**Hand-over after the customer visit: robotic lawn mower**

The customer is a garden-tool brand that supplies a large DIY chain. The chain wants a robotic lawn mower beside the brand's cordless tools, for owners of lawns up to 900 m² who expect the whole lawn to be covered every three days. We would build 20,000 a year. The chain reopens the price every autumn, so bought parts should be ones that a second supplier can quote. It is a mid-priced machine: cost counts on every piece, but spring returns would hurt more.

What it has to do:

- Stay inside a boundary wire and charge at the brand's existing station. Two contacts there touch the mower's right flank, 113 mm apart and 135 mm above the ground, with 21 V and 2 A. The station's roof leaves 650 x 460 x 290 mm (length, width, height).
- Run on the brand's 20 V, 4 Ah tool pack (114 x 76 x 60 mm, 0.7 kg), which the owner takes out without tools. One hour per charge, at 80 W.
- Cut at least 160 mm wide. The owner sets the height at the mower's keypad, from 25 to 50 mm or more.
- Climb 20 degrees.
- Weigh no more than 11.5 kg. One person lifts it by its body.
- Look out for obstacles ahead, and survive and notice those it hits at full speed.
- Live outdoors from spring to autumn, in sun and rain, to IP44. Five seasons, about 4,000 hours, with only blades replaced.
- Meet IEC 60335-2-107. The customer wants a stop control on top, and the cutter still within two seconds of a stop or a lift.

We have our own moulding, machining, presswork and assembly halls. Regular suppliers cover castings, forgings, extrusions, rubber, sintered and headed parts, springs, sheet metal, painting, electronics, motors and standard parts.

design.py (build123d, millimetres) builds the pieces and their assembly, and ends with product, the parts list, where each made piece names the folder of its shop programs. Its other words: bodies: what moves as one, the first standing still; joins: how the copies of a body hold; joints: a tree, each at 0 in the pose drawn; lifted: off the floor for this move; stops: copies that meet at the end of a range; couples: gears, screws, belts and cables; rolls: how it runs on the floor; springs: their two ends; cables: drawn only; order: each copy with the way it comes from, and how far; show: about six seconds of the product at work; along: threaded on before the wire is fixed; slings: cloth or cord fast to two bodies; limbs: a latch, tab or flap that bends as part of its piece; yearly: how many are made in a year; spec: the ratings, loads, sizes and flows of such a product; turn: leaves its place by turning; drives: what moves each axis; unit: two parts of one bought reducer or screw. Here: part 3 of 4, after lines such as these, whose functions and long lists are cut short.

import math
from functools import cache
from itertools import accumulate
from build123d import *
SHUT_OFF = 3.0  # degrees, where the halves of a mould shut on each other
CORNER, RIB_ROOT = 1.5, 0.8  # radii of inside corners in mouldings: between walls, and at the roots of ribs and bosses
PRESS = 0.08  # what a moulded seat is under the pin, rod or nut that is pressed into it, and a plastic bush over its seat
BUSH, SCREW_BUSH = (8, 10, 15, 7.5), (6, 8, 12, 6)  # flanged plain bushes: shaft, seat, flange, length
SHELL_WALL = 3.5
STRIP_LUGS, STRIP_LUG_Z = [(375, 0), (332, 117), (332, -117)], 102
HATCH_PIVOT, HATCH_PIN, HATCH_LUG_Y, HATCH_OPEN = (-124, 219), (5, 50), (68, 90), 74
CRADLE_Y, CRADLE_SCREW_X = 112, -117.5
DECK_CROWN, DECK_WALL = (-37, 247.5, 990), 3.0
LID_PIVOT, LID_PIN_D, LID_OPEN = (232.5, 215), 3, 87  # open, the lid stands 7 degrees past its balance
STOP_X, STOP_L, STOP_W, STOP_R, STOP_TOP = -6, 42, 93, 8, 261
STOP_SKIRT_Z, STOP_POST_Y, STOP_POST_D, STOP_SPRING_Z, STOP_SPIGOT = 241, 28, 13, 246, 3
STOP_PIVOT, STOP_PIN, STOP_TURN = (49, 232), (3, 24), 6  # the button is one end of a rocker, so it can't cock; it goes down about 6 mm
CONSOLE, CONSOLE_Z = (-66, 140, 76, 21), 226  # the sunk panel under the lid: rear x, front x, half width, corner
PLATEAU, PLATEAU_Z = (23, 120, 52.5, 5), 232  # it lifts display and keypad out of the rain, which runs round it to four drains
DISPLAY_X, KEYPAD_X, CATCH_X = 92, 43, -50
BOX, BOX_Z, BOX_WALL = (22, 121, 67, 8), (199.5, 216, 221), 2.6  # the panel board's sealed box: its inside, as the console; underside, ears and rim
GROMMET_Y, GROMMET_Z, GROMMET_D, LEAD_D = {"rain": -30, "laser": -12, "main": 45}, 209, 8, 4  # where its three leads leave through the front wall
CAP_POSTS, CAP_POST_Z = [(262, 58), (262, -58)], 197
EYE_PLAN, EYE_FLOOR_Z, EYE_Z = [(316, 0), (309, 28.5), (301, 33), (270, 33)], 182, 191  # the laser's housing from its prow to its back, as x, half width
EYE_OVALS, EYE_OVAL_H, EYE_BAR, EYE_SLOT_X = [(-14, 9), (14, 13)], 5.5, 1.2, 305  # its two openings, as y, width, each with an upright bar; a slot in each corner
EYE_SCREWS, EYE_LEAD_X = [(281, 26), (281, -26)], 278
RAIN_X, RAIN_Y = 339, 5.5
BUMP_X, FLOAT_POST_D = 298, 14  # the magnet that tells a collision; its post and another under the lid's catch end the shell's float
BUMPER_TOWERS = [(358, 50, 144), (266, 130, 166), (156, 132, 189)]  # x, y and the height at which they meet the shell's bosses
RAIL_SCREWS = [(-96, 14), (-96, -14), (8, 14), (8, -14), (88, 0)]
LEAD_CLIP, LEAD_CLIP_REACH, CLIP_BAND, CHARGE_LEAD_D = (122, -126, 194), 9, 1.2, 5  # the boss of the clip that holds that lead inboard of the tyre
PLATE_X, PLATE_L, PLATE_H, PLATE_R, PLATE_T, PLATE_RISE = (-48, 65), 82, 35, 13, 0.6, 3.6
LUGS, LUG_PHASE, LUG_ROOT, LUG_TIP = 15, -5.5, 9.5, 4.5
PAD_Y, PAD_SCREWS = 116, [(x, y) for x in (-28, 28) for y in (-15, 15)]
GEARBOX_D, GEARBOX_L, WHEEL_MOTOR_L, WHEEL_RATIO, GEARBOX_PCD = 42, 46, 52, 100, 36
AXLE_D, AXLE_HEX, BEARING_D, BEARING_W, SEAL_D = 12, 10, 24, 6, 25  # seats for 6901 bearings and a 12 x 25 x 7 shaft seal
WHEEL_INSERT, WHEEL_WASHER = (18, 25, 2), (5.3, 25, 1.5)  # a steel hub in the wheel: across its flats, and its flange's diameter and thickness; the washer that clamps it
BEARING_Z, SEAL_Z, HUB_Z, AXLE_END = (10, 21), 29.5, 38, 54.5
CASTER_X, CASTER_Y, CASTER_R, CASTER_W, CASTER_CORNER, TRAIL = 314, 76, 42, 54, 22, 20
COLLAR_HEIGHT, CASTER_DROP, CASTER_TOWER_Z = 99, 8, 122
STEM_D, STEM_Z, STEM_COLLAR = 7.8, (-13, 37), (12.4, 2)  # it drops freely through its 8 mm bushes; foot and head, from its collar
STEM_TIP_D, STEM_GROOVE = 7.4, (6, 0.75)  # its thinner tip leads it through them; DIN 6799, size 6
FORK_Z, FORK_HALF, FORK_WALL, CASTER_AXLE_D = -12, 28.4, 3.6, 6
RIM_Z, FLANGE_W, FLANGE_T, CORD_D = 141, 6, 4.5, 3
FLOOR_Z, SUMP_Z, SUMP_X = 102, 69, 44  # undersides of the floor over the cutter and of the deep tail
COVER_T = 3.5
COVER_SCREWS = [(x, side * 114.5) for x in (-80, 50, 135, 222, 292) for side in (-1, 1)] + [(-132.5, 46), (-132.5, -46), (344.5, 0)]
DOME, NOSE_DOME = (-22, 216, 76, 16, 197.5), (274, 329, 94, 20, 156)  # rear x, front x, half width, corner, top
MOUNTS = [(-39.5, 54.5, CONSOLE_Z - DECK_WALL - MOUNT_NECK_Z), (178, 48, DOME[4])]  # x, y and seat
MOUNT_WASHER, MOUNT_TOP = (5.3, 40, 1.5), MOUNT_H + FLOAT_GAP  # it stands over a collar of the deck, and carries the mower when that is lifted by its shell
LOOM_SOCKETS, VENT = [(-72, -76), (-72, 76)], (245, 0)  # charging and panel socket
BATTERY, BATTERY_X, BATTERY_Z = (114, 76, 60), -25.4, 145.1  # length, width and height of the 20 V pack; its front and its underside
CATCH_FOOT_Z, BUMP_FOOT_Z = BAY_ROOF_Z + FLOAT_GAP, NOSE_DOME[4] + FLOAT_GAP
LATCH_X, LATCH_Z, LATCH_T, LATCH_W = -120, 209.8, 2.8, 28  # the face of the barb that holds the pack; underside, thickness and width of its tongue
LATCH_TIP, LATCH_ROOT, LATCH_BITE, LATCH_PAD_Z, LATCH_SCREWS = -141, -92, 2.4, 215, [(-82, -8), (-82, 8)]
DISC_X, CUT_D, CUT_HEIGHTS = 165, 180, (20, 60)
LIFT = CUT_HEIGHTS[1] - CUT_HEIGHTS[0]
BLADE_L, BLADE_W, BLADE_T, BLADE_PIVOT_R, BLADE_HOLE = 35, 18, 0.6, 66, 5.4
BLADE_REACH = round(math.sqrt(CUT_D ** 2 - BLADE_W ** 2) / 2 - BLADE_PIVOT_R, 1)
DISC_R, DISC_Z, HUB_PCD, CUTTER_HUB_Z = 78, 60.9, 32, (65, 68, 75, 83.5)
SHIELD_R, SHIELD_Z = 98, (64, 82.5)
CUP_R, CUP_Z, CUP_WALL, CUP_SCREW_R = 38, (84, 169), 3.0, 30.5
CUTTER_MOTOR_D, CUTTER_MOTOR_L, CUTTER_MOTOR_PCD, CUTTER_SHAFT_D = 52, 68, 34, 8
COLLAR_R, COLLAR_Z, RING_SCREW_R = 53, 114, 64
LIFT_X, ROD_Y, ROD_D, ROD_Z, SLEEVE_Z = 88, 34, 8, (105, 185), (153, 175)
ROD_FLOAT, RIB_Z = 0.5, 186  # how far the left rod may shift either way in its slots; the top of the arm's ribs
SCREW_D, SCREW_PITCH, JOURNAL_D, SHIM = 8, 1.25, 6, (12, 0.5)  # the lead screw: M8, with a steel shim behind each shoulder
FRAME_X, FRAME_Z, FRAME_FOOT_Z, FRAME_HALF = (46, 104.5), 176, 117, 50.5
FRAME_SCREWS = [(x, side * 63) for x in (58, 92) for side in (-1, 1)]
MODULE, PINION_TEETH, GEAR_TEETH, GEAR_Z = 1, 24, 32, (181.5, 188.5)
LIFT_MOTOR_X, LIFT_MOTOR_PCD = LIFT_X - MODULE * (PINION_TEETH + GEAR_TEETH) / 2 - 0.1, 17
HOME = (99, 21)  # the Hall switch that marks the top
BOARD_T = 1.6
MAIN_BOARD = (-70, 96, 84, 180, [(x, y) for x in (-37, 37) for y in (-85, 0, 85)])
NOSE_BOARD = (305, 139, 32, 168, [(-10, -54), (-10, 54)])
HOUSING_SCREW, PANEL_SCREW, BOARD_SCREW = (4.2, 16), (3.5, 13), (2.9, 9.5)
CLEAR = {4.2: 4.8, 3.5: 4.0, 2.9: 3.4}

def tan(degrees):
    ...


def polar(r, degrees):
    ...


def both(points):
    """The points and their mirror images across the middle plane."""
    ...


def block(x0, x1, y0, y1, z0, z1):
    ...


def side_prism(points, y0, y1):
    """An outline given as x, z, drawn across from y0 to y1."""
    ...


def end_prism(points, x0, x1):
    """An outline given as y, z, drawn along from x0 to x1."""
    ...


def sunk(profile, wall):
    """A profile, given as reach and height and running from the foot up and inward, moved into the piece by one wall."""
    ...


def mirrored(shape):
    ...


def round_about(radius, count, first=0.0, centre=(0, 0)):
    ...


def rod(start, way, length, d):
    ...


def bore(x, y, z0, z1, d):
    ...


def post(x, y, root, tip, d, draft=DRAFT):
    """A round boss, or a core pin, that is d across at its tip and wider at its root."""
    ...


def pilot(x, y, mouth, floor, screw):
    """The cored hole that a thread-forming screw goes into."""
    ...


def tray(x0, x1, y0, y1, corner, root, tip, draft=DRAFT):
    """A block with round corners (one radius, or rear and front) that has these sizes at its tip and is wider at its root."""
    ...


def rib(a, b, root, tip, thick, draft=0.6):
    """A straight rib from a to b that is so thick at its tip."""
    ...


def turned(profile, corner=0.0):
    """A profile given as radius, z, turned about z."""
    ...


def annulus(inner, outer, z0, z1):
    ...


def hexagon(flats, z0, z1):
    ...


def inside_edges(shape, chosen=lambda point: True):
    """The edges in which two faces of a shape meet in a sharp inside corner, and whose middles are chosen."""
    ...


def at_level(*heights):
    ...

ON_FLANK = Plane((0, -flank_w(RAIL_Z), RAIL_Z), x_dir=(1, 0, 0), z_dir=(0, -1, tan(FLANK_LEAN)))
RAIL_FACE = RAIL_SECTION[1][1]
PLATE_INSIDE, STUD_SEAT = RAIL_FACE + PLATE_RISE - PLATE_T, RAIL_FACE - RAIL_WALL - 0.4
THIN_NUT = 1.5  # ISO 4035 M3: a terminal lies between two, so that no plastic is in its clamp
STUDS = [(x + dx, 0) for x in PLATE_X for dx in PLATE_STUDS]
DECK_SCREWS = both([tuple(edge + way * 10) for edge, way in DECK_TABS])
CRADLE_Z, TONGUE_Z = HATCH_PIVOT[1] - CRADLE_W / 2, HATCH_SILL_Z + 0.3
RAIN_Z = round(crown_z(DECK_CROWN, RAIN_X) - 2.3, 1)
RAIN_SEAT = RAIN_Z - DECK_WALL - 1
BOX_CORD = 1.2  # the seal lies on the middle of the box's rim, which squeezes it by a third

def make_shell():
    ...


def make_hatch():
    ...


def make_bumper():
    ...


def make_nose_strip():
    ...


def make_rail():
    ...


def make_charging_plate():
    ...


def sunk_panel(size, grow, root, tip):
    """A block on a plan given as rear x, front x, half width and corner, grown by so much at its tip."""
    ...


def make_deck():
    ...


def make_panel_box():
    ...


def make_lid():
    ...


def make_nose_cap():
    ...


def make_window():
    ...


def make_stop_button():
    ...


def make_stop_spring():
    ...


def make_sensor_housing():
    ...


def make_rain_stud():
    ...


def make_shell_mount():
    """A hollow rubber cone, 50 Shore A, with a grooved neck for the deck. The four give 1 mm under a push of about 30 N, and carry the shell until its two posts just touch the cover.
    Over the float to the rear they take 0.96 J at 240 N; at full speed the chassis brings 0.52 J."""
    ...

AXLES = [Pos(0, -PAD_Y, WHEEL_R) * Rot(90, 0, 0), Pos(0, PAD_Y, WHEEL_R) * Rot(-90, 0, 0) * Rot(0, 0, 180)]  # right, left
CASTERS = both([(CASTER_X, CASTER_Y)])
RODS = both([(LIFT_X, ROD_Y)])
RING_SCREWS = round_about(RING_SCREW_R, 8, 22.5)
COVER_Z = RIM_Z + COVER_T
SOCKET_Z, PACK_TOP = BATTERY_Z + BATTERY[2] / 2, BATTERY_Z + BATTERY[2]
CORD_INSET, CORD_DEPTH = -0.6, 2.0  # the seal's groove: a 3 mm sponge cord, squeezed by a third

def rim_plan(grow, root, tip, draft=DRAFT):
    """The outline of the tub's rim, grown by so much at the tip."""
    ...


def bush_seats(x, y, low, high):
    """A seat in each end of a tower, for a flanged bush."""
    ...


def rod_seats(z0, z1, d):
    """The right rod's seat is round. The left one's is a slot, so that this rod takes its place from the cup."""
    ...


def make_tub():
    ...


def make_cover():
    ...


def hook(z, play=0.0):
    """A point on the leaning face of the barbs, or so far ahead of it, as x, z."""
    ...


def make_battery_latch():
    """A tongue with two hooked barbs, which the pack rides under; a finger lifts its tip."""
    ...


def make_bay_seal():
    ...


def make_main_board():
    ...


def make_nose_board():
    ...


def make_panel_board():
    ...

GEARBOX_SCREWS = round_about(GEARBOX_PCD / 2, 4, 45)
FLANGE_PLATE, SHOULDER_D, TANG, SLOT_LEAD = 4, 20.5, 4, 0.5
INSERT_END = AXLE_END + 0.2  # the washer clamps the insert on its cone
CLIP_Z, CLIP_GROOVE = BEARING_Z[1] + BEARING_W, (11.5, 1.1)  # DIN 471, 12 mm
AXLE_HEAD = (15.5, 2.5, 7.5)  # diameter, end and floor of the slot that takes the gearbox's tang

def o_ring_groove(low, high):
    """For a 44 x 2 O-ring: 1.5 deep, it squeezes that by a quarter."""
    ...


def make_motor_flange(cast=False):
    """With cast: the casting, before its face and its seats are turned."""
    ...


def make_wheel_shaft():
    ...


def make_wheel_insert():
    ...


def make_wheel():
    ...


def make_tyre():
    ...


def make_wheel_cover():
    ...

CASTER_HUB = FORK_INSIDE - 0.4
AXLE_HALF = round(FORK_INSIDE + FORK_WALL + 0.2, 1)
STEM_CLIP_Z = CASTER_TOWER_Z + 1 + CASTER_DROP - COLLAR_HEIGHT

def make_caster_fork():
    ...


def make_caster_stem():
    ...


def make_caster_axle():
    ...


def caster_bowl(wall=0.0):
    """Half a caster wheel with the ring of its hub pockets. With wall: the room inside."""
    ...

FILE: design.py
def make_caster_half():
    with BuildPart() as half:
        add(caster_bowl())
        add(caster_bowl(3), mode=Mode.SUBTRACT)
        add([rib(polar(13, turn), polar(19.5, turn), CASTER_W / 2 - 5, CASTER_W / 2 - 0.2, 1.8) for turn in range(0, 360, 30)])
        add([post(0, 0, CASTER_W / 2 - 2, 0, 12, 0.6), post(0, 0, CASTER_W / 2 - 1, CASTER_HUB, 11)])
        add((Part() + [rib(polar(5, turn), polar(CASTER_R, turn), CASTER_W / 2, 0.5, 1.6) for turn in range(15, 360, 60)]) & caster_bowl(1.5))
        add(post(0, 0, -1, CASTER_HUB + 1, CASTER_AXLE_D + 0.2, 0.5), mode=Mode.SUBTRACT)
        # half the rim has a tongue and half a step, so that two like halves find each other for the weld
        add(annulus(2 * CASTER_R - 5.8, 2 * CASTER_R - 3.2, -1.4, 0.5) & block(-50, 50, 0.3, 50, -2, 2))
        add(annulus(2 * CASTER_R - 6.6, 2 * CASTER_R - 3.1, -1, 1.6) & block(-50, 50, -50, 0, -2, 2), mode=Mode.SUBTRACT)
    return half.part


# ---------------------------------------------------------------- cutter and height unit; round pieces are drawn about the disc's axis

ARM_X, ARM_Z = LIFT_X - DISC_X, CUP_Z[1] - CUP_WALL
CUP_SCREWS, CUTTER_SCREWS, HUB_SCREWS = round_about(CUP_SCREW_R, 6), round_about(CUTTER_MOTOR_PCD / 2, 4, 45), round_about(HUB_PCD / 2, 3, 60)
BLADE_PIVOTS = round_about(BLADE_PIVOT_R, 3)
LIFT_MOTOR_SCREWS = round_about(LIFT_MOTOR_PCD / 2, 4, 45, (LIFT_MOTOR_X, 0))
NUT_D, NUT_Z = 12, (SLEEVE_Z[0], SLEEVE_Z[0] + 2, SLEEVE_Z[0] + 10)
THRUST_Z = (SLEEVE_Z[0] - 1 - LIFT, FRAME_Z - 1)  # the flanges of its two bushes
THREAD_Z = (THRUST_Z[0] + SHIM[1], THRUST_Z[1] - SHIM[1] - 0.4)  # with 0.4 of end play
SCREW_FLAT, SCREW_EDGE, SCREW_CLIP_Z = 2.3, 0.4, GEAR_Z[1] + 0.2  # the gear's two flats, from the axis; the chamfer of each shoulder
SET_SCREW_Z = sum(CUTTER_HUB_Z[1:3]) / 2
INSERT_L, INSERT_HOLE, BLADE_SCREW_Z = 8.1, 5.6, CUT_HEIGHTS[1] - 0.2  # the standard M4 heat-set insert; its 6.3 knurl melts into that hole and is not drawn


def make_motor_cup():
    bottom, top = CUP_Z
    floor, home_x = bottom + CUP_WALL, HOME[0] - DISC_X
    with BuildPart() as cup:
        with BuildSketch(Plane.XY.offset(ARM_Z)):
            Polygon((0, CUP_R), (ARM_X, ROD_Y + 7), (ARM_X - 6, ROD_Y), (ARM_X - 6, -ROD_Y), (ARM_X, -ROD_Y - 7), (0, -CUP_R), align=None)
            Circle(CUP_R + 3)
        extrude(amount=CUP_WALL)
        # deep ribs lead a knock on the shield from the sleeves into a collar on the cup; they pass under the frame and over the bellows' ring
        clear = FRAME_X[1] - DISC_X + 1.5
        side = side_prism([(ARM_X, SLEEVE_Z[0] + 0.5), (ARM_X + 20, SLEEVE_Z[0] + 0.5), (ARM_X + 30, ARM_Z + 1), (CUP_R, ARM_Z + 1), (-8, RIB_Z), (clear + 8, RIB_Z), (clear, SLEEVE_Z[1] - 0.5), (ARM_X, SLEEVE_Z[1] - 0.5)], -50, 50)
        lines = [(ROD_Y - 1, (-26, 24), RIB_Z + 1), (8, (-34, 8), RIB_Z + 1), (ROD_Y, (-40, ROD_Y), SLEEVE_Z[0])]
        add([post(0, 0, ARM_Z + 1.5, RIB_Z + 1, 2 * CUP_R + 2, 0.6), *(each for y, end, tip in lines for each in mirrored(rib((ARM_X + 6, y), end, ARM_Z + 1.5, tip, 2.6)))])
        fillet(inside_edges(cup.part), CORNER)
        add(side + block(2 * ARM_X, 50, -50, 50, ARM_Z, top), mode=Mode.INTERSECT)
        add([post(0, 0, ARM_Z + 1, bottom, 2 * CUP_R, 0.6), post(0, 0, bottom + 1, CUTTER_HUB_Z[2] + 2, 23)])
        add(post(0, 0, RIB_Z + 2, floor, 2 * (CUP_R - CUP_WALL), 0.6), mode=Mode.SUBTRACT)
        fillet(inside_edges(cup.part, lambda p: at_level(bottom, floor, ARM_Z)(p) and math.hypot(p.X, p.Y) < CUP_R + 2), CORNER)
        add([post(ARM_X, y, ARM_Z + 1.5, end, 15) for _, y in RODS for end in SLEEVE_Z] + [post(ARM_X, 0, ARM_Z + 1.5, NUT_Z[1], NUT_D + 5.5), post(home_x, HOME[1], top - 1, SLEEVE_Z[1] - 1, 9.5)])
        add([post(x, y, floor - 1, floor + 10, 7) for x, y in CUP_SCREWS] + [rib((x, y), (x * 1.18, y * 1.18), floor - 1, floor + 9, 2.5) for x, y in CUP_SCREWS])
        holes = [bore(0, 0, 70, floor + 1, 18.2), o_ring_groove(floor - 1.5, floor + 1), bore(ARM_X, 0, NUT_Z[0], NUT_Z[2], NUT_D - PRESS), post(ARM_X, 0, NUT_Z[1], top + 1, SCREW_D + 2), bore(home_x, HOME[1], SLEEVE_Z[1] - 4, SLEEVE_Z[1], 6.1)]
        holes += [pilot(x, y, bottom - 1, floor + 8, PANEL_SCREW) for x, y in CUP_SCREWS] + [bore(x, y, bottom - 1, floor + 1, 4.5) for x, y in CUTTER_SCREWS]
        holes += [seat for _, y in RODS for seat in bush_seats(ARM_X, y, *SLEEVE_Z)]
        add(holes, mode=Mode.SUBTRACT)
    return cup.part


def frame_arch(wall):
    """The height frame as seen from the front, so far out from its inside."""
    low = FRAME_HALF + wall + (FRAME_Z - FRAME_FOOT_Z) * tan(SHUT_OFF)
    half = [(FRAME_HALF + wall, FRAME_Z + wall), (low, FRAME_FOOT_Z + wall), (69 if wall == 3 else 90, FRAME_FOOT_Z + wall), (69 if wall == 3 else 90, 100)]
    arch = end_prism(half + [(-y, z) for y, z in half[::-1]], 20, 140)
    arch = arch.fillet(CORNER + 3 - wall, inside_edges(arch))
    return arch.fillet(CORNER + wall, arch.edges().filter_by(Axis.X).group_by(Axis.Z)[-1])

def make_height_frame():
    top = FRAME_Z + 3
    with BuildPart() as frame:
        add((frame_arch(3) - frame_arch(0)) & tray(FRAME_X[0], FRAME_X[1] - 0.5, -80, 80, 1, FRAME_FOOT_Z - 1, top + 1))
        add([post(x, y, top - 1, ROD_Z[1] + 2.5, 13.4) for x, y in RODS] + [post(LIFT_X, 0, top - 1, FRAME_Z + 5, 13.4), post(*HOME, top - 1, top + 5, 9.6)])
        side = [(FRAME_HALF + 1, FRAME_Z - 4), (FRAME_HALF + 5.5, FRAME_Z - 4), (66.5, FRAME_FOOT_Z + 5), (66.6, FRAME_FOOT_Z + 2), (FRAME_HALF + 4, FRAME_FOOT_Z + 2)]
        gusset = side_prism(side, -5, 5) & rib((40, 0), (80, 0), FRAME_FOOT_Z, top, 1.6)
        add([Pos(75, 0, 0) * Rot(0, 0, turn) * gusset for turn in (-90, 90)])
        fillet(inside_edges(frame.part), RIB_ROOT)
        # the rods' upper ends stand in the frame, so that each is held at both ends; a cone leads each into its seat
        holes = [*rod_seats(FRAME_Z - 1, ROD_Z[1], ROD_D + 0.05), *(post(x, y, FRAME_Z - 1, FRAME_Z + 3, ROD_D - 0.4, 20) for x, y in RODS)]
        holes += [bore(LIFT_X, 0, FRAME_Z - 1, top + 5, SCREW_BUSH[1]), bore(*HOME, FRAME_Z - 1, top + 6, 6.1)]
        holes += [bore(LIFT_MOTOR_X, 0, FRAME_Z - 1, top + 1, 12.1)] + [bore(x, y, FRAME_Z - 1, top + 1, 2.8) for x, y in LIFT_MOTOR_SCREWS]
        add(holes + [bore(x, y, FRAME_FOOT_Z - 1, FRAME_FOOT_Z + 4, CLEAR[HOUSING_SCREW[0]]) for x, y in FRAME_SCREWS], mode=Mode.SUBTRACT)
    return frame.part


SCREW_ENDS = (THRUST_Z[0] - 5.5, SCREW_CLIP_Z + 2.3)


def make_lead_screw():
    r, journal, (foot, head), (low, high) = SCREW_D / 2, JOURNAL_D / 2 - 0.02, SCREW_ENDS, THREAD_Z
    with BuildPart() as screw:
        add(turned([(0, foot), (journal - 0.5, foot), (journal, foot + 0.5), (journal, low), (r - SCREW_EDGE, low), (r, low + SCREW_EDGE), (r, high - SCREW_EDGE), (r - SCREW_EDGE, high), (journal, high),
                    (journal, SCREW_CLIP_Z), (2, SCREW_CLIP_Z), (2, SCREW_CLIP_Z + 0.8), (journal, SCREW_CLIP_Z + 0.8), (journal, head - 0.5), (journal - 0.5, head), (0, head)]))
        add([Rot(0, 0, turn) * block(SCREW_FLAT, 6, -6, 6, GEAR_Z[0], head + 1) for turn in (0, 180)], mode=Mode.SUBTRACT)
    return screw.part


def make_lead_nut():
    foot, collar, top = NUT_Z
    with BuildPart() as nut:
        add(turned([(SCREW_D / 2, foot), (8, foot), (8, collar), (NUT_D / 2, collar), (NUT_D / 2, top - 0.5), (NUT_D / 2 - 0.5, top), (SCREW_D / 2, top)]))
    return nut.part


def spur_teeth(teeth, low, high):
    """A solid involute wheel."""
    pitch = MODULE * teeth / 2
    base, root, tip = pitch * math.cos(math.radians(20)), pitch - 1.25 * MODULE, pitch + MODULE

    def half_angle(r):
        roll = math.acos(min(base / r, 1))
        return math.degrees((math.pi / 2 - 0.08) / teeth + tan(20) - math.radians(20) - math.tan(roll) + roll)
    radii = [max(base, root + 0.2) + (tip - max(base, root + 0.2)) * k / 3 for k in range(4)]
    edges = []
    for turn in (360 * k / teeth for k in range(teeth)):
        flanks = [[polar(r, turn + side * half_angle(r)) for r in [root, *radii]] for side in (-1, 1)]
        edges += [Edge.make_spline(flank) for flank in flanks] + [Edge.make_line(flanks[0][-1], flanks[1][-1]), Edge.make_line(flanks[1][0], polar(root, turn + 360 / teeth - half_angle(root)))]
    return Solid.extrude(Face(Wire(edges)).translate((0, 0, low)), (0, 0, high - low))


def pinion_bore(low, high):
    """For the motor's 4 mm shaft with its flat."""
    return bore(0, 0, low, high, 4.05) - block(1.53, 6, -6, 6, low - 1, high + 1)


def make_pinion():
    with BuildPart() as pinion:
        add(spur_teeth(PINION_TEETH, *GEAR_Z))
        add(pinion_bore(GEAR_Z[0] - 1, GEAR_Z[1] + 1), mode=Mode.SUBTRACT)
    return pinion.part


def make_gear():
    (low, high), hub, rim, flat = GEAR_Z, JOURNAL_D / 2 + 2.4, MODULE * (GEAR_TEETH / 2 - 1.25) - 2, SCREW_FLAT + 0.05
    with BuildPart() as gear:
        add(spur_teeth(GEAR_TEETH, low, high))
        add(turned([(hub, low + 2.5), (rim, low + 2.5), (rim + 0.2, high + 1), (hub - 0.2, high + 1)]), mode=Mode.SUBTRACT)
        add(bore(0, 0, low - 1, high + 1, JOURNAL_D + 0.05) & block(-flat, flat, -6, 6, low - 2, high + 2), mode=Mode.SUBTRACT)
    return gear.part


def bellows_folds():
    """The middle of the bellows' wall, as radius, z."""
    inner, outer, folds = CUP_R + 3, COLLAR_R - 2, 4
    pitch = (COLLAR_Z - 4 - CUP_Z[0]) / (folds - 0.5)
    line = []
    for k in range(2 * folds):
        z = CUP_Z[0] + 0.8 + k * pitch / 2
        line += [((inner, outer)[k % 2], z - 0.6), ((inner, outer)[k % 2], z + 1.2)]
    return [(inner, CUP_Z[0] - 0.5), *line[1:-1], (outer, COLLAR_Z + 1)]


BELLOWS_Z = ((SHIELD_Z[1] - 0.2, CUP_Z[0] + 0.2), (COLLAR_Z - 0.25, COLLAR_Z + 2.25))  # its two flanges as moulded: each is squeezed by a fifth


def make_bellows():
    line, (low, high) = bellows_folds(), BELLOWS_Z
    with BuildPart() as bellows:
        add(turned([tuple(p)[:2] for p in sunk(line, 0.45) + sunk(line, -0.45)[::-1]]))
        add([annulus(2 * (CUP_SCREW_R + 4), 2 * (line[0][0] + 0.6), *low), annulus(2 * (line[-1][0] - 0.6), 2 * (COLLAR_R + 5), *high)])
    return bellows.part


def make_bellows_ring():
    with BuildPart() as clamp:
        with BuildSketch(Plane.XY.offset(COLLAR_Z + 2)):
            Circle(COLLAR_R + 8)
            with Locations(*RING_SCREWS):
                Circle(5)
                Circle(CLEAR[PANEL_SCREW[0]] / 2, mode=Mode.SUBTRACT)
            Circle(COLLAR_R - 5, mode=Mode.SUBTRACT)
        extrude(amount=2.8)
        add(turned([(COLLAR_R + 1.8, COLLAR_Z + 4), (COLLAR_R + 4.2, COLLAR_Z + 4), (COLLAR_R + 4, COLLAR_Z + 9.8), (COLLAR_R + 2, COLLAR_Z + 9.8)]))  # keeps it flat between the screws
    return clamp.part


def shield_body(wall=0.0):
    low, top = SHIELD_Z
    face = Face(Wire.make_polygon([(0, 0, low - wall), (SHIELD_R - wall, 0, low - wall), (SHIELD_R - wall - 2, 0, top - wall), (0, 0, top - wall)]))
    return Solid.revolve(face.fillet_2d(8 - wall, face.vertices().group_by(Axis.Z)[-1].sort_by(Axis.X)[-1:]), 360, Axis.Z)


def make_shield():
    with BuildPart() as shield:
        add([shield_body(), post(0, 0, SHIELD_Z[1] - 1, CUP_Z[0], 2 * CUP_SCREW_R + 7.4)])
        add([shield_body(2.5), post(0, 0, SHIELD_Z[0], CUP_Z[0] + 1, 47)], mode=Mode.SUBTRACT)
        add([bore(x, y, SHIELD_Z[0], CUP_Z[0] + 1, CLEAR[PANEL_SCREW[0]]) for x, y in CUP_SCREWS], mode=Mode.SUBTRACT)
    return shield.part


HUB_D = (16, 44, 17)  # pilot, flange and the boss that runs in the cup's labyrinth


def make_cutter_hub():
    (foot, seat, flange, top), (pilot, wide, boss) = CUTTER_HUB_Z, (d / 2 for d in HUB_D)
    shaft = CUTTER_SHAFT_D / 2 + 0.01
    with BuildPart() as hub:
        add(turned([(shaft, foot), (pilot - 0.5, foot), (pilot, foot + 0.5), (pilot, seat), (wide, seat), (wide, flange), (boss, flange), (boss, top - 0.5), (boss - 0.5, top), (shaft, top)]))
        add([bore(x, y, seat - 1, flange + 1, 4) for x, y in HUB_SCREWS], mode=Mode.SUBTRACT)  # M4
        add(rod((0, 0, SET_SCREW_Z), (1, 0, 0), wide + 1, 4), mode=Mode.SUBTRACT)  # M4, for the set screw on the shaft's flat
    return hub.part


def disc_face(rise):
    """The underside of the disc, raised by so much, as radius, z."""
    return [(0, CUTTER_HUB_Z[0] + rise), (27, CUTTER_HUB_Z[0] + rise), (39, DISC_Z + rise), (DISC_R, DISC_Z + rise)]


def make_disc():
    top = DISC_Z + 3
    with BuildPart() as disc:
        add(turned([*disc_face(0), (DISC_R - 0.2, top + 3), (DISC_R - 2.4, top + 3), (DISC_R - 2.6, top), *disc_face(3)[-2::-1]]))
        add([post(x, y, top - 1, BLADE_SCREW_Z + 13, 12.6) for x, y in BLADE_PIVOTS] + [rib(polar(30, turn), polar(DISC_R - 2, turn), top, top + 2.5, 2) for turn in range(0, 360, 60)])
        add(turned([(0, 50), (39, 50), *disc_face(0)[-2::-1]]), mode=Mode.SUBTRACT)
        add([bore(0, 0, DISC_Z, 80, HUB_D[0] + 0.1)] + [bore(x, y, DISC_Z, 80, 4.5) for x, y in HUB_SCREWS], mode=Mode.SUBTRACT)
        add([bore(x, y, DISC_Z - 1, DISC_Z + INSERT_L, INSERT_HOLE) for x, y in BLADE_PIVOTS] + [bore(x, y, DISC_Z, 80, 4.3) for x, y in BLADE_PIVOTS], mode=Mode.SUBTRACT)
    return disc.part


BLADE_BEVEL = 15  # degrees, on both long edges


def make_blade():
    run = BLADE_T / tan(BLADE_BEVEL)
    with BuildPart() as blade:
        add(end_prism([(-BLADE_W / 2, 0), (BLADE_W / 2, 0), (BLADE_W / 2 - run, BLADE_T), (run - BLADE_W / 2, BLADE_T)], BLADE_REACH - BLADE_L, BLADE_REACH))
        Cylinder(BLADE_HOLE / 2, 4, mode=Mode.SUBTRACT)
    return blade.part


BLADE_SCREW, BLADE_SHOULDER = (4, 12), (BLADE_HOLE - 0.3, round(DISC_Z - BLADE_SCREW_Z, 1))  # M4 x 12; the shoulder seats on the insert, and the blade swings on it
BLADE_SCREW_HEAD, BLADE_SCREW_SOCKET = [(4.3, 0), (4.3, 1.2), (3.5, 2.1), (2.2, 2.6), (0, 2.6)], (2.5, 1.8)  # a hexagon socket: across flats, depth
BLADE_SCREW_RELIEF = (3.1, 1.1)  # the groove between shoulder and thread


def make_blade_screw():
    top, (flats, deep) = BLADE_SCREW_HEAD[-1][1], BLADE_SCREW_SOCKET
    (d, length), (shoulder, seat), (neck, wide) = BLADE_SCREW, BLADE_SHOULDER, BLADE_SCREW_RELIEF
    with BuildPart() as screw:
        add(turned([(0, -length), (d / 2 - 0.3, -length), (d / 2, 0.4 - length), (d / 2, -seat - wide), (neck / 2, -seat - wide), (neck / 2, -seat), (shoulder / 2, -seat), (shoulder / 2, 0), *BLADE_SCREW_HEAD]))
        add(hexagon(flats, top - deep, top + 1), mode=Mode.SUBTRACT)
    return screw.part


# ---------------------------------------------------------------- bought pieces, to their sizes

def cross_recess(d, top, deep):
    return [Rot(0, 0, turn) * side_prism([(-d * 0.5, top + 0.1), (-d * 0.2, top - deep), (d * 0.2, top - deep), (d * 0.5, top + 0.1)], -d * 0.11, d * 0.11) for turn in (0, 90)]


def tapping_screw(d, length):
    head, high = {4.2: (8, 3.49), 3.5: (6.6, 2.9), 2.9: (5.5, 2.41)}[d]
    return turned([(0, -length), (d * 0.1, -length), (d / 2, d * 0.8 - length), (d / 2, 0), (head / 2, 0), (head / 2, high * 0.58), (head * 0.33, high), (0, high)]) - cross_recess(d, high, high * 0.6)


def machine_screw(d, length, head, high, socket=0.0, domed=False):
    top = [(head / 2, high * 0.4), (head * 0.3, high)] if domed else [(head / 2, high)]
    screw = turned([(0, -length), (d * 0.39, -length), (d / 2, d * 0.12 - length), (d / 2, 0), (head / 2, 0), *top, (0, high)])
    return screw - (hexagon(socket, high * 0.45, high + 1) if socket else cross_recess(d, high, high * 0.6))


def e_clip(groove, outer, thick=0.7):
    return annulus(groove, outer, 0, thick) - Solid.extrude(Face(Wire.make_polygon([(0, groove * 0.3, -1), (0, -groove * 0.3, -1), (outer, -groove * 0.9, -1), (outer, groove * 0.9, -1)])), (0, 0, 3))


def flanged_bush(shaft, seat, flange, length):
    bore_r, outer = shaft / 2 + 0.03, (seat + PRESS) / 2
    return turned([(bore_r, 1), (flange / 2, 1), (flange / 2, 0), (outer, 0), (outer, 1.6 - length), (outer - 0.3, 1 - length), (bore_r, 1 - length)])


def make_bearing_outer():
    return turned([(8.1, 0.3), (10.2, 0.3), (10.2, 0), (BEARING_D / 2, 0), (BEARING_D / 2, BEARING_W), (10.2, BEARING_W), (10.2, BEARING_W - 0.3), (8.1, BEARING_W - 0.3)])


def make_shaft_seal():
    r, seat = AXLE_D / 2, SEAL_D / 2 + 0.12  # its rubber jacket is a little over size
    return turned([(r + 0.6, 7), (seat, 7), (seat, 0), (seat - 1.4, 0), (seat - 1.4, 5.6), (r + 2, 5.6), (r + 2, 1), (r + 0.6, 1), (r, 2.2), (r + 0.6, 4)])


def make_wheel_motor_case():
    """A 42 mm brushless motor on a three-stage planetary gearbox; its front face is z = 0."""
    r, back = GEARBOX_D / 2, -GEARBOX_L - WHEEL_MOTOR_L
    case = turned([(6.1, 2), (11.7, 2), (12, 1.7), (12, 0), (r, 0), (r, -GEARBOX_L + 1), (r - 0.6, -GEARBOX_L), (r - 0.6, back + 1.5), (r - 2, back), (0, back), (0, back + 4), (2.6, back + 4), (2.6, back + 10),
                   (10.5, back + 10), (10.5, -GEARBOX_L - 6), (2.6, -GEARBOX_L - 6), (2.6, -GEARBOX_L + 4), (5, -GEARBOX_L + 4), (5, -14), (15.2, -14), (15.2, -7), (6.1, -7)])
    return case - [bore(x, y, -7, 1, 3) for x, y in GEARBOX_SCREWS]


def make_wheel_motor_rotor():
    back = -GEARBOX_L - WHEEL_MOTOR_L
    return turned([(0, back + 4.2), (2.5, back + 4.2), (2.5, back + 10.2), (10, back + 10.2), (10, -GEARBOX_L - 6.2), (2.5, -GEARBOX_L - 6.2), (2.5, -GEARBOX_L + 4.2), (4.5, -GEARBOX_L + 4.2), (4.5, -14), (0, -14)])


def make_wheel_motor_output():
    tip = AXLE_HEAD[2] - 0.3
    tang = [(TANG / 2, 0), (TANG / 2, tip - SLOT_LEAD), (TANG / 2 - SLOT_LEAD, tip)]
    return turned([(0, -13.8), (15, -13.8), (15, -7.2), (6, -7.2), (6, 2.2), (0, 2.2)]) + (bore(0, 0, 2, tip, 12) & end_prism(tang + [(-y, z) for y, z in tang[::-1]], -7, 7))


def make_cutter_motor_case():
    """Its front face is z = 0, and its shaft points down."""
    r, top, shaft = CUTTER_MOTOR_D / 2, CUTTER_MOTOR_L, CUTTER_SHAFT_D / 2 + 0.1
    case = turned([(shaft, -2), (9, -2), (9, 0), (r, 0), (r, top - 6), (r - 2, top - 4), (12, top - 4), (11, top), (0, top), (0, top - 2), (shaft, top - 2), (shaft, top - 12), (13, top - 12), (13, 10), (shaft, 10)])
    return case - [bore(x, y, -1, 8, 4) for x, y in CUTTER_SCREWS]


def make_cutter_motor_rotor():
    top, shaft, end = CUTTER_MOTOR_L, CUTTER_SHAFT_D / 2, CUTTER_HUB_Z[0] - CUP_Z[0] - CUP_WALL
    rotor = turned([(0, end), (shaft - 0.5, end), (shaft, end + 0.5), (shaft, 10.2), (12.5, 10.2), (12.5, top - 12.2), (shaft, top - 12.2), (shaft, top - 2.2), (0, top - 2.2)])
    return rotor - block(shaft - 0.5, 6, -5, 5, end + 4, end + 14)  # the flat stops short of the end, so that the hub can't slide off


def make_lift_motor_case():
    case = turned([(2.05, 2), (6, 2), (6, 0), (11, 0), (11, -21.7), (10.8, -22), (10.8, -53.7), (10, -54), (10, -62), (0, -62), (0, -8), (2.05, -8)])
    return case - [bore(x - LIFT_MOTOR_X, y, -4, 1, 2.5) for x, y in LIFT_MOTOR_SCREWS]


def make_lift_motor_shaft():
    return bore(0, 0, -7.9, 12, 4) - block(1.5, 3, -3, 3, GEAR_Z[0] - FRAME_Z, 13)


BLADE_Y = (-10.5, -3.5, 3.5, 10.5)  # the socket's contacts: plus, thermistor, data, minus; the pack's own springs grip them


def make_battery():
    length, width, _ = BATTERY
    pack = block(BATTERY_X - length, BATTERY_X, -width / 2, width / 2, BATTERY_Z, PACK_TOP)
    pack = pack.fillet(5, pack.edges().filter_by(Axis.X))
    slots = [block(BATTERY_X - 10, BATTERY_X + 1, y - 0.44, y + 0.44, SOCKET_Z - 4, SOCKET_Z + 4) for y in BLADE_Y]
    grip = block(BATTERY_X - length - 1, BATTERY_X - length + 10, -28, 28, SOCKET_Z - 18, SOCKET_Z + 4)
    bevel = side_prism([(BATTERY_X - length - 1, PACK_TOP - 7), (BATTERY_X - length + 7, PACK_TOP + 1), (BATTERY_X - length - 1, PACK_TOP + 1)], -width, width)  # a finger reaches the latch over it
    notch = side_prism([(LATCH_X - 10, PACK_TOP + 1), (LATCH_X - 10, PACK_TOP - 3), hook(PACK_TOP - 3, 0.05), hook(PACK_TOP + 1, 0.05)], -10, 10)
    return pack - [*slots, grip, bevel, notch]


def make_battery_socket():
    x = DOME[0]
    barbs = [Rot(turn, 0, 0) * Solid.extrude(Face(Wire.make_polygon([(x + COVER_T - 0.2, 13.5, -3), (x + COVER_T - 0.2, 14.7, -3), (x + 8, 13.5, -3)])), (0, 0, 6)) for turn in (0, 180)]
    return Plane.YZ * tray(-17, 17, -9, 9, 2, x, x - 2, 0) + [block(x, x + 14, -14, 14, -6, 6), *barbs, *(block(x - 12, x - 2, y - 0.4, y + 0.4, -3.5, 3.5) for y in BLADE_Y)]


def cord(plan):
    """An endless sponge cord round the top of a block."""
    path = plan.faces().sort_by(Axis.Z)[-1].outer_wire()
    return Solid.sweep(Face(Wire.make_circle(CORD_D / 2, Plane(path @ 0, z_dir=path % 0))), path)


def make_rim_seal():
    z = RIM_Z - CORD_DEPTH + CORD_D / 2
    return cord(rim_plan(-CORD_INSET, z - 1, z))


def make_box_seal():
    z = CONSOLE_Z - DECK_WALL - CORD_D / 2
    return cord(sunk_panel(BOX, BOX_CORD, z - 1, z))


def make_grommet():
    """As it sits on its lead in a wall that starts at z = 0."""
    r, hole = LEAD_D / 2, GROMMET_D / 2 + 0.3
    return turned([(r, -2), (hole - 0.5, -2), (hole + 0.4, 0), (hole, 0), (hole, BOX_WALL), (hole + 1.5, BOX_WALL), (hole + 1.5, BOX_WALL + 1.5), (r + 0.8, BOX_WALL + 4), (r, BOX_WALL + 4)])


def make_lead_clip():
    """A P-clip: its legs lie on z = 0 round the screw, and the lead runs along y."""
    band, half, r = CLIP_BAND, 4.75, CHARGE_LEAD_D / 2
    loop, lead = (rod((LEAD_CLIP_REACH, -half, r + band), (0, 1, 0), 2 * half, 2 * radius) for radius in (r + band, r))
    return block(-half, LEAD_CLIP_REACH, -half, half, 0, 2 * band) + loop - [lead, bore(0, 0, -1, 4, 4.3)]


def make_loom_socket():
    """An M12 panel socket, fitted from behind: M16 x 1.5 in a 16.2 hole; the seat of its flange is z = 0."""
    return turned([(0, -13), (3.4, -13), (3.4, -9), (8, -9), (8, -3), (10, -3), (10, 0), (9.35, 0), (9.35, -0.75), (8, -0.75), (8, 9.6), (7.6, 10), (6, 10), (6, 1), (4.2, 1), (4.2, 9.5), (0, 9.5)])


def make_loom_plug():
    """Its M12 x 1 screw as it sits in that socket."""
    return turned([(0, 9.6), (4.3, 9.6), (4.3, 1.6), (6, 1.6), (6, 10), (7.5, 10), (7.5, 20), (6.5, 20.5), (7.2, 21), (7.2, 33), (4, 45), (0, 45)])


def make_tower_cap():
    low, high = CASTER_TOWER_Z - 6, COLLAR_HEIGHT + STEM_Z[1] + 0.5
    return turned([(7.9, low), (8.9, low), (8.9, high), (8, high + 0.8), (0, high + 0.8), (0, high), (7.9, high)])


def make_vent():
    return turned([(2, -5.5), (6, -5.5), (6.6, -COVER_T), (6, -COVER_T), (6, 0), (8.5, 0), (8.5, 4), (7, 5), (0, 5), (0, 3), (2, 3)])


def make_display():
    return block(-25, 25, -35, 35, 0, 4) - block(-21.6, 21.6, -28.8, 28.8, 3.8, 5)


def make_keypad():
    return tray(-17, 17, -46, 46, 4, 0, 1) + [post(x, y, 0.5, 1.6, 9, 30) for x in (-8, 8) for y in (-33, -11, 11, 33)]


def make_laser():
    """A time-of-flight unit on a plate with two ears, in the mower's frame."""
    floor, back, face = EYE_FLOOR_Z + 1.8, EYE_LEAD_X + 8, EYE_SLOT_X - 2
    plate = block(EYE_SCREWS[0][0] - 4, face - 3, -30, 30, floor, floor + 1.5) - block(0, back - 1, -12, 12, 0, 300)
    lenses = [rod((face - 1, y, EYE_Z), (1, 0, 0), 6.5, 9) for y, _ in EYE_OVALS]
    return plate + [block(back, face, -21, 21, floor, EYE_Z + 7), *lenses] - [bore(x, y, floor - 1, floor + 3, 3.2) for x, y in EYE_SCREWS]


def make_weld_stud():
    return turned([(0, 0), (2.25, 0), (2.25, 0.75), (2, 1), (1.34, 1), (1.34, 2), (1.5, 2), (1.5, 9.7), (1.2, 10), (0, 10)])


def hexagon_nut(d, flats, high):
    return hexagon(flats, 0, high) - bore(0, 0, -1, high + 1, d)


def make_set_screw():
    return turned([(0, -16), (1.55, -16), (2, -15.5), (2, 0), (0, 0)]) - hexagon(2, -2.5, 1)


def o_ring(inside, cord):
    return Solid.make_torus((inside + cord) / 2, cord / 2)


def chamfered(d, length, edge):
    """A dowel pin or a disc magnet."""
    return turned([(0, 0), (d / 2 - edge, 0), (d / 2, edge), (d / 2, length - edge), (d / 2 - edge, length), (0, length)])


EXTERNAL_CIRCLIP_T = 1  # ring thickness
EXTERNAL_CIRCLIP_LUG = 3.3  # height of the lugs, across the ring
EXTERNAL_CIRCLIP_B = 1.8  # ring's width opposite the gap
EXTERNAL_CIRCLIP_HOLE = 1.7  # plier holes
EXTERNAL_CIRCLIP_WIDE = 3.4  # width of a lug, along the ring
EXTERNAL_CIRCLIP_GROOVE = 11.5  # groove diameter
EXTERNAL_CIRCLIP_GAP = 3.3  # gap between the lugs, fitted


def make_external_circlip_ring():
    inner = EXTERNAL_CIRCLIP_GROOVE / 2  # it sits on the groove's floor
    across = EXTERNAL_CIRCLIP_GAP / 2 + EXTERNAL_CIRCLIP_WIDE / 2  # from the middle to a plier hole
    with BuildPart() as ring:
        with BuildSketch() as flat:
            with Locations((0, 0.2 * EXTERNAL_CIRCLIP_B)):
                Circle(inner + 0.8 * EXTERNAL_CIRCLIP_B)  # off centre: the ring thins towards its lugs
            with Locations((-across, -0.6 * inner), (across, -0.6 * inner)):
                Rectangle(EXTERNAL_CIRCLIP_WIDE, inner + EXTERNAL_CIRCLIP_LUG, align=(Align.CENTER, Align.MAX))
            Circle(inner + EXTERNAL_CIRCLIP_LUG, mode=Mode.INTERSECT)
            Circle(inner, mode=Mode.SUBTRACT)
            Rectangle(EXTERNAL_CIRCLIP_GAP, inner + 2 * EXTERNAL_CIRCLIP_LUG, align=(Align.CENTER, Align.MAX), mode=Mode.SUBTRACT)
            fillet(flat.vertices(), 0.15 * EXTERNAL_CIRCLIP_B)
            down = math.sqrt((inner + EXTERNAL_CIRCLIP_LUG - EXTERNAL_CIRCLIP_HOLE) ** 2 - across**2)
            with Locations((-across, -down), (across, -down)):
                Circle(EXTERNAL_CIRCLIP_HOLE / 2, mode=Mode.SUBTRACT)  # for the pliers
        extrude(amount=EXTERNAL_CIRCLIP_T)
    return ring.part


RING_TERMINAL_HOLE = 3.2  # hole in the ring
RING_TERMINAL_B = 5.7  # ring's outer diameter
RING_TERMINAL_T = 0.75  # ring thickness
RING_TERMINAL_F = 5  # from the stud's axis to the sleeve
RING_TERMINAL_H = 10  # sleeve length
RING_TERMINAL_BARREL = 3.3  # barrel's outer diameter; its bore is BARREL - 2 T
RING_TERMINAL_BARRELL = 4.8  # barrel length
RING_TERMINAL_SLEEVE = 4.3  # sleeve diameter before crimping


def make_ring_terminal_terminal():
    with BuildPart() as terminal:
        with BuildSketch():
            Circle(RING_TERMINAL_B / 2)
            with Locations((RING_TERMINAL_F / 2 - 0.1, 0)):
                Rectangle(RING_TERMINAL_F - 0.2, 0.85 * RING_TERMINAL_BARREL)  # the neck, which runs into the barrel
            Circle(RING_TERMINAL_HOLE / 2, mode=Mode.SUBTRACT)
        extrude(amount=RING_TERMINAL_T)
        with BuildSketch(Plane.YZ.offset(RING_TERMINAL_F - 0.8)):
            with Locations((0, RING_TERMINAL_BARREL / 2)):
                Circle(RING_TERMINAL_BARREL / 2)
                Circle(RING_TERMINAL_BARREL / 2 - RING_TERMINAL_T, mode=Mode.SUBTRACT)
        extrude(amount=RING_TERMINAL_BARRELL)
    return terminal.part


def make_ring_terminal_sleeve():
    with BuildPart() as sleeve:
        with BuildSketch(Plane.YZ.offset(RING_TERMINAL_F)):
            with Locations((0, RING_TERMINAL_BARREL / 2)):
                Circle(RING_TERMINAL_SLEEVE / 2)
                Circle(RING_TERMINAL_BARREL / 2 + 0.03, mode=Mode.SUBTRACT)
        extrude(amount=RING_TERMINAL_H)
        fillet(sleeve.edges().filter_by(GeomType.CIRCLE).group_by(Axis.X)[-1].sort_by(SortBy.RADIUS)[-1], 0.2)
    return sleeve.part


# ---------------------------------------------------------------- the mower

FLIP = Rot(180, 0, 0)  # for what goes in from below
FLANK = ON_FLANK.location
CUTTER = Pos(DISC_X, 0, 0)
HUBS = [axle * Rot(0, 0, side * LUG_PHASE) for axle, side in zip(AXLES, (-1, 1))]
CASTER_AXLES = [Pos(x - TRAIL, y, CASTER_R) * Rot(90, 0, 0) for x, y in CASTERS]
BLADES = [CUTTER * Pos(x, y, 0) * Rot(0, 0, 120 * k) for k, (x, y) in enumerate(BLADE_PIVOTS)]
PINION = Pos(LIFT_MOTOR_X, 0, 0) * Rot(0, 0, 180 / PINION_TEETH)
STOP_POSTS = both([(STOP_X, STOP_POST_Y)])
RAIN_STUDS = both([(RAIN_X, RAIN_Y)])
TERMINALS = [FLANK * Pos(x, y, STUD_SEAT - THIN_NUT) * FLIP for x, y in STUDS[1::2]] + [Pos(x, y, RAIN_SEAT) * Rot(0, 180, 0) for x, y in RAIN_STUDS]
CRADLES = both([(CRADLE_SCREW_X, CRADLE_Y)])
MOTOR_Z = CUP_Z[0] + CUP_WALL


def across(pivot, inner, length):
    """The places of two hinge pins, right and left, that start so far from the middle plane."""
    return [Pos(pivot[0], y, pivot[1]) * Rot(-90, 0, 0) for y in (-inner - length, inner)]


def on_board(size, point, z=0.0):
    return (size[0] + point[0], point[1], size[1] + z)


if __name__ == "__main__":
    housing_screw, panel_screw, board_screw = (tapping_screw(*size) for size in (HOUSING_SCREW, PANEL_SCREW, BOARD_SCREW))
    cap_screw_m3, cap_screw_m4 = machine_screw(3, 10, 5.5, 3, 2.5), machine_screw(4, 10, 7, 4, 3)
    wheel_screw, lift_motor_screw = machine_screw(5, 12, 9.5, 2.75, 3, True), machine_screw(2.5, 6, 5, 2.1, 0, True)
    small_washer, wheel_washer, mount_washer = annulus(3.7, 11, 0, 0.8), *(annulus(inner, outer, 0, thick) for inner, outer, thick in (WHEEL_WASHER, MOUNT_WASHER))
    bush, screw_bush, shim = flanged_bush(*BUSH), flanged_bush(*SCREW_BUSH), annulus(JOURNAL_D, SHIM[0], 0, SHIM[1])
    stem_clip, axle_clip, gear_clip, circlip = e_clip(STEM_GROOVE[0], 12), e_clip(5, 11), e_clip(4, 9), make_external_circlip_ring()
    magnet, stem_magnet, bump_magnet = chamfered(6, 3, 0.2), chamfered(5, 2, 0.2), chamfered(10, 5, 0.2)
    lid_pin, stop_pin, hatch_pin, guide_rod = chamfered(LID_PIN_D, 10, 0.3), chamfered(*STOP_PIN, 0.3), chamfered(*HATCH_PIN, 0.5), chamfered(ROD_D, ROD_Z[1] - ROD_Z[0], 0.8)
    home_switch, insert, membrane = chamfered(6, 10, 0.4), annulus(4, INSERT_HOLE, -INSERT_L, 0), bore(0, 0, 0, 0.3, 12)
    outer_ring, inner_ring, shaft_seal = make_bearing_outer(), annulus(AXLE_D, 15.8, 0, BEARING_W), make_shaft_seal()
    motor_o_ring, screw_o_ring, socket_o_ring = o_ring(44, 2), o_ring(3, 1), o_ring(16, 1)
    nut, thin_nut, socket_nut = hexagon_nut(3, 5.5, 2.4), hexagon_nut(3, 5.5, THIN_NUT), hexagon_nut(16, 19, 3)
    wheel_motor, wheel_rotor, wheel_output = make_wheel_motor_case(), make_wheel_motor_rotor(), make_wheel_motor_output()
    cutter_motor, cutter_rotor, lift_motor, lift_shaft = make_cutter_motor_case(), make_cutter_motor_rotor(), make_lift_motor_case(), make_lift_motor_shaft()
    battery, battery_socket, loom_socket, loom_plug = make_battery(), make_battery_socket(), make_loom_socket(), make_loom_plug()
    box_seal, grommet, lead_clip = make_box_seal(), make_grommet(), make_lead_clip()
    rim_seal, tower_cap, vent, display, keypad, laser = make_rim_seal(), make_tower_cap(), make_vent(), make_display(), make_keypad(), make_laser()
    weld_stud, set_screw, terminal, sleeve = make_weld_stud(), make_set_screw(), make_ring_terminal_terminal(), make_ring_terminal_sleeve()

    tub, cover, bay_seal, battery_latch = make_tub(), make_cover(), make_bay_seal(), make_battery_latch()
    main_board, nose_board, panel_board = make_main_board(), make_nose_board(), make_panel_board()
    motor_flange, wheel_shaft, wheel_insert, wheel, tyre, wheel_cover = make_motor_flange(), make_wheel_shaft(), make_wheel_insert(), make_wheel(), make_tyre(), make_wheel_cover()
    caster_fork, caster_stem, caster_axle, caster_half = make_caster_fork(), make_caster_stem(), make_caster_axle(), make_caster_half()
    motor_cup, height_frame, lead_screw, lead_nut = make_motor_cup(), make_height_frame(), make_lead_screw(), make_lead_nut()
    gear, pinion, bellows, bellows_ring = make_gear(), make_pinion(), make_bellows(), make_bellows_ring()
    shield, cutter_hub, disc, blade, blade_screw = make_shield(), make_cutter_hub(), make_disc(), make_blade(), make_blade_screw()
    shell, hatch, bumper, nose_strip, rail, charging_plate = make_shell(), make_hatch(), make_bumper(), make_nose_strip(), make_rail(), make_charging_plate()
    deck, lid, nose_cap, window, sensor_housing = make_deck(), make_lid(), make_nose_cap(), make_window(), make_sensor_housing()
    stop_button, stop_spring, rain_stud, shell_mount, panel_box = make_stop_button(), make_stop_spring(), make_rain_stud(), make_shell_mount(), make_panel_box()

    assembly = Compound(children=[
        Location() * tub,  # Tub-1
        Location() * cover,  # Cover-1
        Location() * rim_seal,  # Rim seal-1

        *[Pos(x, y, COVER_Z) * housing_screw for x, y in COVER_SCREWS],  # Cover screw
        Pos(*LOOM_SOCKETS[0], RIM_Z) * loom_socket,  # Charging socket-1
        Pos(*LOOM_SOCKETS[1], RIM_Z) * loom_socket,  # Panel socket-1
        *[Pos(x, y, RIM_Z - 0.375) * socket_o_ring for x, y in LOOM_SOCKETS],  # Socket O-ring
        *[Pos(x, y, COVER_Z) * socket_nut for x, y in LOOM_SOCKETS],  # Socket nut
        Pos(*LOOM_SOCKETS[0], RIM_Z) * loom_plug,  # Charging plug-1
        Pos(*LOOM_SOCKETS[1], RIM_Z) * loom_plug,  # Panel plug-1
        Pos(*VENT, COVER_Z) * vent,  # Vent-1
        Pos(0, 0, SOCKET_Z) * battery_socket,  # Battery socket-1
        Pos(DOME[0], 0, SOCKET_Z) * Rot(0, -90, 0) * Rot(0, 0, 90) * bay_seal,  # Bay seal-1
        Location() * battery,  # Battery-1
        Location() * battery_latch,  # Battery latch-1
        *[Pos(x, y, LATCH_PAD_Z + LATCH_T) * board_screw for x, y in LATCH_SCREWS],  # Latch screw
        Pos(on_board(MAIN_BOARD, (0, 0))) * main_board,  # Main board-1
        Pos(on_board(NOSE_BOARD, (0, 0))) * nose_board,  # Nose board-1
        *[Pos(on_board(size, at, BOARD_T)) * board_screw for size in (MAIN_BOARD, NOSE_BOARD) for at in size[4]],  # Board screw

        *[axle * motor_flange for axle in AXLES],  # Motor flange
        *[axle * Pos(0, 0, 0.75) * motor_o_ring for axle in AXLES],  # Flange O-ring
        *[axle * Pos(x, y, 0.375) * screw_o_ring for axle in AXLES for x, y in GEARBOX_SCREWS],  # Screw O-ring
        *[axle * Pos(x, y, FLANGE_PLATE) * housing_screw for axle in AXLES for x, y in PAD_SCREWS],  # Flange screw
        *[axle * wheel_motor for axle in AXLES],  # Wheel motor
        *[axle * wheel_rotor for axle in AXLES],  # Wheel motor rotor
        *[hub * wheel_output for hub in HUBS],  # Gearbox output
        *[axle * Pos(x, y, FLANGE_PLATE) * cap_screw_m3 for axle in AXLES for x, y in GEARBOX_SCREWS],  # Gearbox screw
        *[axle * Pos(0, 0, z) * outer_ring for axle in AXLES for z in BEARING_Z],  # Bearing outer ring
        *[axle * Pos(0, 0, z) * inner_ring for axle in AXLES for z in BEARING_Z],  # Bearing inner ring
        *[axle * Pos(0, 0, SEAL_Z) * shaft_seal for axle in AXLES],  # Shaft seal
        *[hub * wheel_shaft for hub in HUBS],  # Wheel shaft
        *[hub * Pos(0, 0, CLIP_Z) * circlip for hub in HUBS],  # Circlip
        *[hub * wheel_insert for hub in HUBS],  # Wheel insert
        *[hub * wheel for hub in HUBS],  # Wheel
        *[hub * tyre for hub in HUBS],  # Tyre
        *[hub * Pos(0, 0, INSERT_END) * wheel_washer for hub in HUBS],  # Wheel washer
        *[hub * Pos(0, 0, INSERT_END + WHEEL_WASHER[2]) * wheel_screw for hub in HUBS],  # Wheel screw
        *[hub * wheel_cover for hub in HUBS],  # Wheel cover

        *[Pos(x, y, z) * turn * bush for x, y in CASTERS for z, turn in ((FLOOR_Z, FLIP), (CASTER_TOWER_Z, Rot()))],  # Caster bush
        *[Pos(x, y, COLLAR_HEIGHT) * caster_stem for x, y in CASTERS],  # Caster stem
        *[Pos(x, y, COLLAR_HEIGHT + STEM_CLIP_Z) * Rot(0, 0, 90 * math.copysign(1, y)) * stem_clip for x, y in CASTERS],  # Stem clip
        *[Pos(x, y, COLLAR_HEIGHT + STEM_Z[1] - 2) * stem_magnet for x, y in CASTERS],  # Stem magnet
        *[Pos(x, y, 0) * tower_cap for x, y in CASTERS],  # Tower cap
        *[Pos(x, y, COLLAR_HEIGHT) * caster_fork for x, y in CASTERS],  # Caster fork
        *[axle * caster_axle for axle in CASTER_AXLES],  # Caster axle
        *[axle * Pos(0, 0, AXLE_HALF) * Rot(0, 0, 90) * axle_clip for axle in CASTER_AXLES],  # Axle clip
        *[axle * turn * caster_half for axle in CASTER_AXLES for turn in (Rot(), FLIP)],  # Caster half

        *[Pos(x, y, ROD_Z[0]) * guide_rod for x, y in RODS],  # Guide rod
        Location() * height_frame,  # Height frame-1
        *[Pos(x, y, FRAME_FOOT_Z + 3) * housing_screw for x, y in FRAME_SCREWS],  # Frame screw
        *[Pos(LIFT_X, 0, z) * turn * screw_bush for z, turn in ((THRUST_Z[0] - 1, Rot()), (FRAME_Z, FLIP))],  # Lead screw bush
        *[Pos(LIFT_X, 0, z) * shim for z in (THRUST_Z[0], THREAD_Z[1])],  # Shim
        Pos(LIFT_X, 0, 0) * lead_screw,  # Lead screw-1
        Pos(LIFT_X, 0, 0) * gear,  # Gear-1
        Pos(LIFT_X, 0, SCREW_CLIP_Z) * gear_clip,  # Gear clip-1
        PINION * pinion,  # Pinion-1
        Pos(LIFT_MOTOR_X, 0, FRAME_Z) * lift_motor,  # Lift motor-1
        PINION * Pos(0, 0, FRAME_Z) * lift_shaft,  # Lift motor shaft-1
        *[Pos(x, y, FRAME_Z + 3) * lift_motor_screw for x, y in LIFT_MOTOR_SCREWS],  # Lift motor screw
        Pos(*HOME, FRAME_Z) * home_switch,  # Home switch-1
        CUTTER * bellows,  # Bellows-1
        CUTTER * bellows_ring,  # Bellows ring-1
        *[CUTTER * Pos(x, y, COLLAR_Z + 4.8) * panel_screw for x, y in RING_SCREWS],  # Ring screw

        CUTTER * motor_cup,  # Motor cup-1
        Pos(LIFT_X, 0, 0) * lead_nut,  # Lead nut-1
        *[Pos(x, y, z) * turn * bush for x, y in RODS for z, turn in zip(SLEEVE_Z, (FLIP, Rot()))],  # Guide bush
        Pos(*HOME, SLEEVE_Z[1] - 4) * magnet,  # Home magnet-1
        CUTTER * Pos(0, 0, MOTOR_Z - 0.75) * motor_o_ring,  # Cutter O-ring-1
        CUTTER * Pos(0, 0, MOTOR_Z) * cutter_motor,  # Cutter motor-1
        CUTTER * Pos(0, 0, MOTOR_Z) * cutter_rotor,  # Cutter rotor-1
        *[CUTTER * Pos(x, y, CUP_Z[0]) * FLIP * cap_screw_m4 for x, y in CUTTER_SCREWS],  # Cutter motor screw
        CUTTER * shield,  # Shield-1
        *[CUTTER * Pos(x, y, SHIELD_Z[1] - 2.5) * FLIP * panel_screw for x, y in CUP_SCREWS],  # Shield screw
        CUTTER * cutter_hub,  # Cutter hub-1
        CUTTER * Pos(CUTTER_SHAFT_D / 2 + 15.5, 0, SET_SCREW_Z) * Rot(0, 90, 0) * set_screw,  # Set screw-1
        CUTTER * disc,  # Disc-1
        *[CUTTER * Pos(x, y, CUTTER_HUB_Z[0]) * FLIP * cap_screw_m4 for x, y in HUB_SCREWS],  # Disc screw
        *[place * Pos(0, 0, DISC_Z + INSERT_L) * insert for place in BLADES],  # Blade insert
        *[place * Pos(0, 0, CUT_HEIGHTS[1]) * blade for place in BLADES],  # Blade
        *[place * Pos(0, 0, BLADE_SCREW_Z) * FLIP * blade_screw for place in BLADES],  # Blade screw

        *[Pos(x, y, z) * shell_mount for x, y, z in both(MOUNTS)],  # Shell mount
        *[Pos(x, y, z + MOUNT_TOP) * mount_washer for x, y, z in both(MOUNTS)],  # Mount washer
        *[Pos(x, y, z + MOUNT_TOP + MOUNT_WASHER[2]) * housing_screw for x, y, z in both(MOUNTS)],  # Mount screw
        Location() * shell,  # Shell-1
        Location() * bumper,  # Bumper-1
        *[Pos(x, y, z - 3) * FLIP * housing_screw for x, y, z in both(BUMPER_TOWERS)],  # Bumper screw
        Location() * nose_strip,  # Nose strip-1
        *[Pos(x, y, STRIP_LUG_Z + 2.5) * board_screw for x, y in STRIP_LUGS],  # Strip screw
        FLANK * rail,  # Rail-1
        *[FLANK * Pos(x, y, -SHELL_WALL) * FLIP * board_screw for x, y in RAIL_SCREWS],  # Rail screw
        *[FLANK * Pos(x, 0, RAIL_FACE) * charging_plate for x in PLATE_X],  # Charging plate
        *[FLANK * Pos(x, y, PLATE_INSIDE) * FLIP * weld_stud for x, y in STUDS],  # Weld stud
        *[place * terminal for place in TERMINALS],  # Terminal
        *[place * sleeve for place in TERMINALS],  # Terminal sleeve
        *[FLANK * Pos(x, y, STUD_SEAT) * FLIP * thin_nut for x, y in STUDS],  # Plate nut
        *[place * Pos(0, 0, RING_TERMINAL_T) * thin_nut for place in TERMINALS[:2]],  # Terminal nut
        Pos(LEAD_CLIP) * FLIP * lead_clip,  # Lead clip-1
        Pos(LEAD_CLIP) * FLIP * Pos(0, 0, 2 * CLIP_BAND) * panel_screw,  # Clip screw-1
        Location() * hatch,  # Hatch-1
        *[place * hatch_pin for place in across(HATCH_PIVOT, HATCH_LUG_Y[0] - 2.5, HATCH_PIN[1])],  # Hatch pin
        *[Pos(x, y, CRADLE_Z) * FLIP * small_washer for x, y in CRADLES],  # Cradle washer
        *[Pos(x, y, CRADLE_Z - 0.8) * FLIP * panel_screw for x, y in CRADLES],  # Cradle screw

        Location() * deck,  # Deck-1
        *[Pos(x, y, z - 3) * FLIP * panel_screw for x, y, z in DECK_SCREWS],  # Deck screw
        Pos(BUMP_X, 0, BUMP_FOOT_Z + 0.5) * bump_magnet,  # Bump magnet-1
        Location() * sensor_housing,  # Sensor housing-1
        Location() * laser,  # Laser unit-1
        *[Pos(x, y, EYE_FLOOR_Z + 3.3) * board_screw for x, y in EYE_SCREWS],  # Laser screw
        Location() * nose_cap,  # Nose cap-1
        *[Pos(x, y, CAP_POST_Z - DECK_WALL) * FLIP * panel_screw for x, y in CAP_POSTS],  # Cap screw
        *[Pos(x, y, RAIN_Z) * rain_stud for x, y in RAIN_STUDS],  # Rain stud
        *[Pos(x, y, RAIN_SEAT - RING_TERMINAL_T) * FLIP * nut for x, y in RAIN_STUDS],  # Rain nut
        Pos(DISPLAY_X, 0, PLATEAU_Z) * display,  # Display-1
        Pos(KEYPAD_X, 0, PLATEAU_Z) * keypad,  # Keypad-1
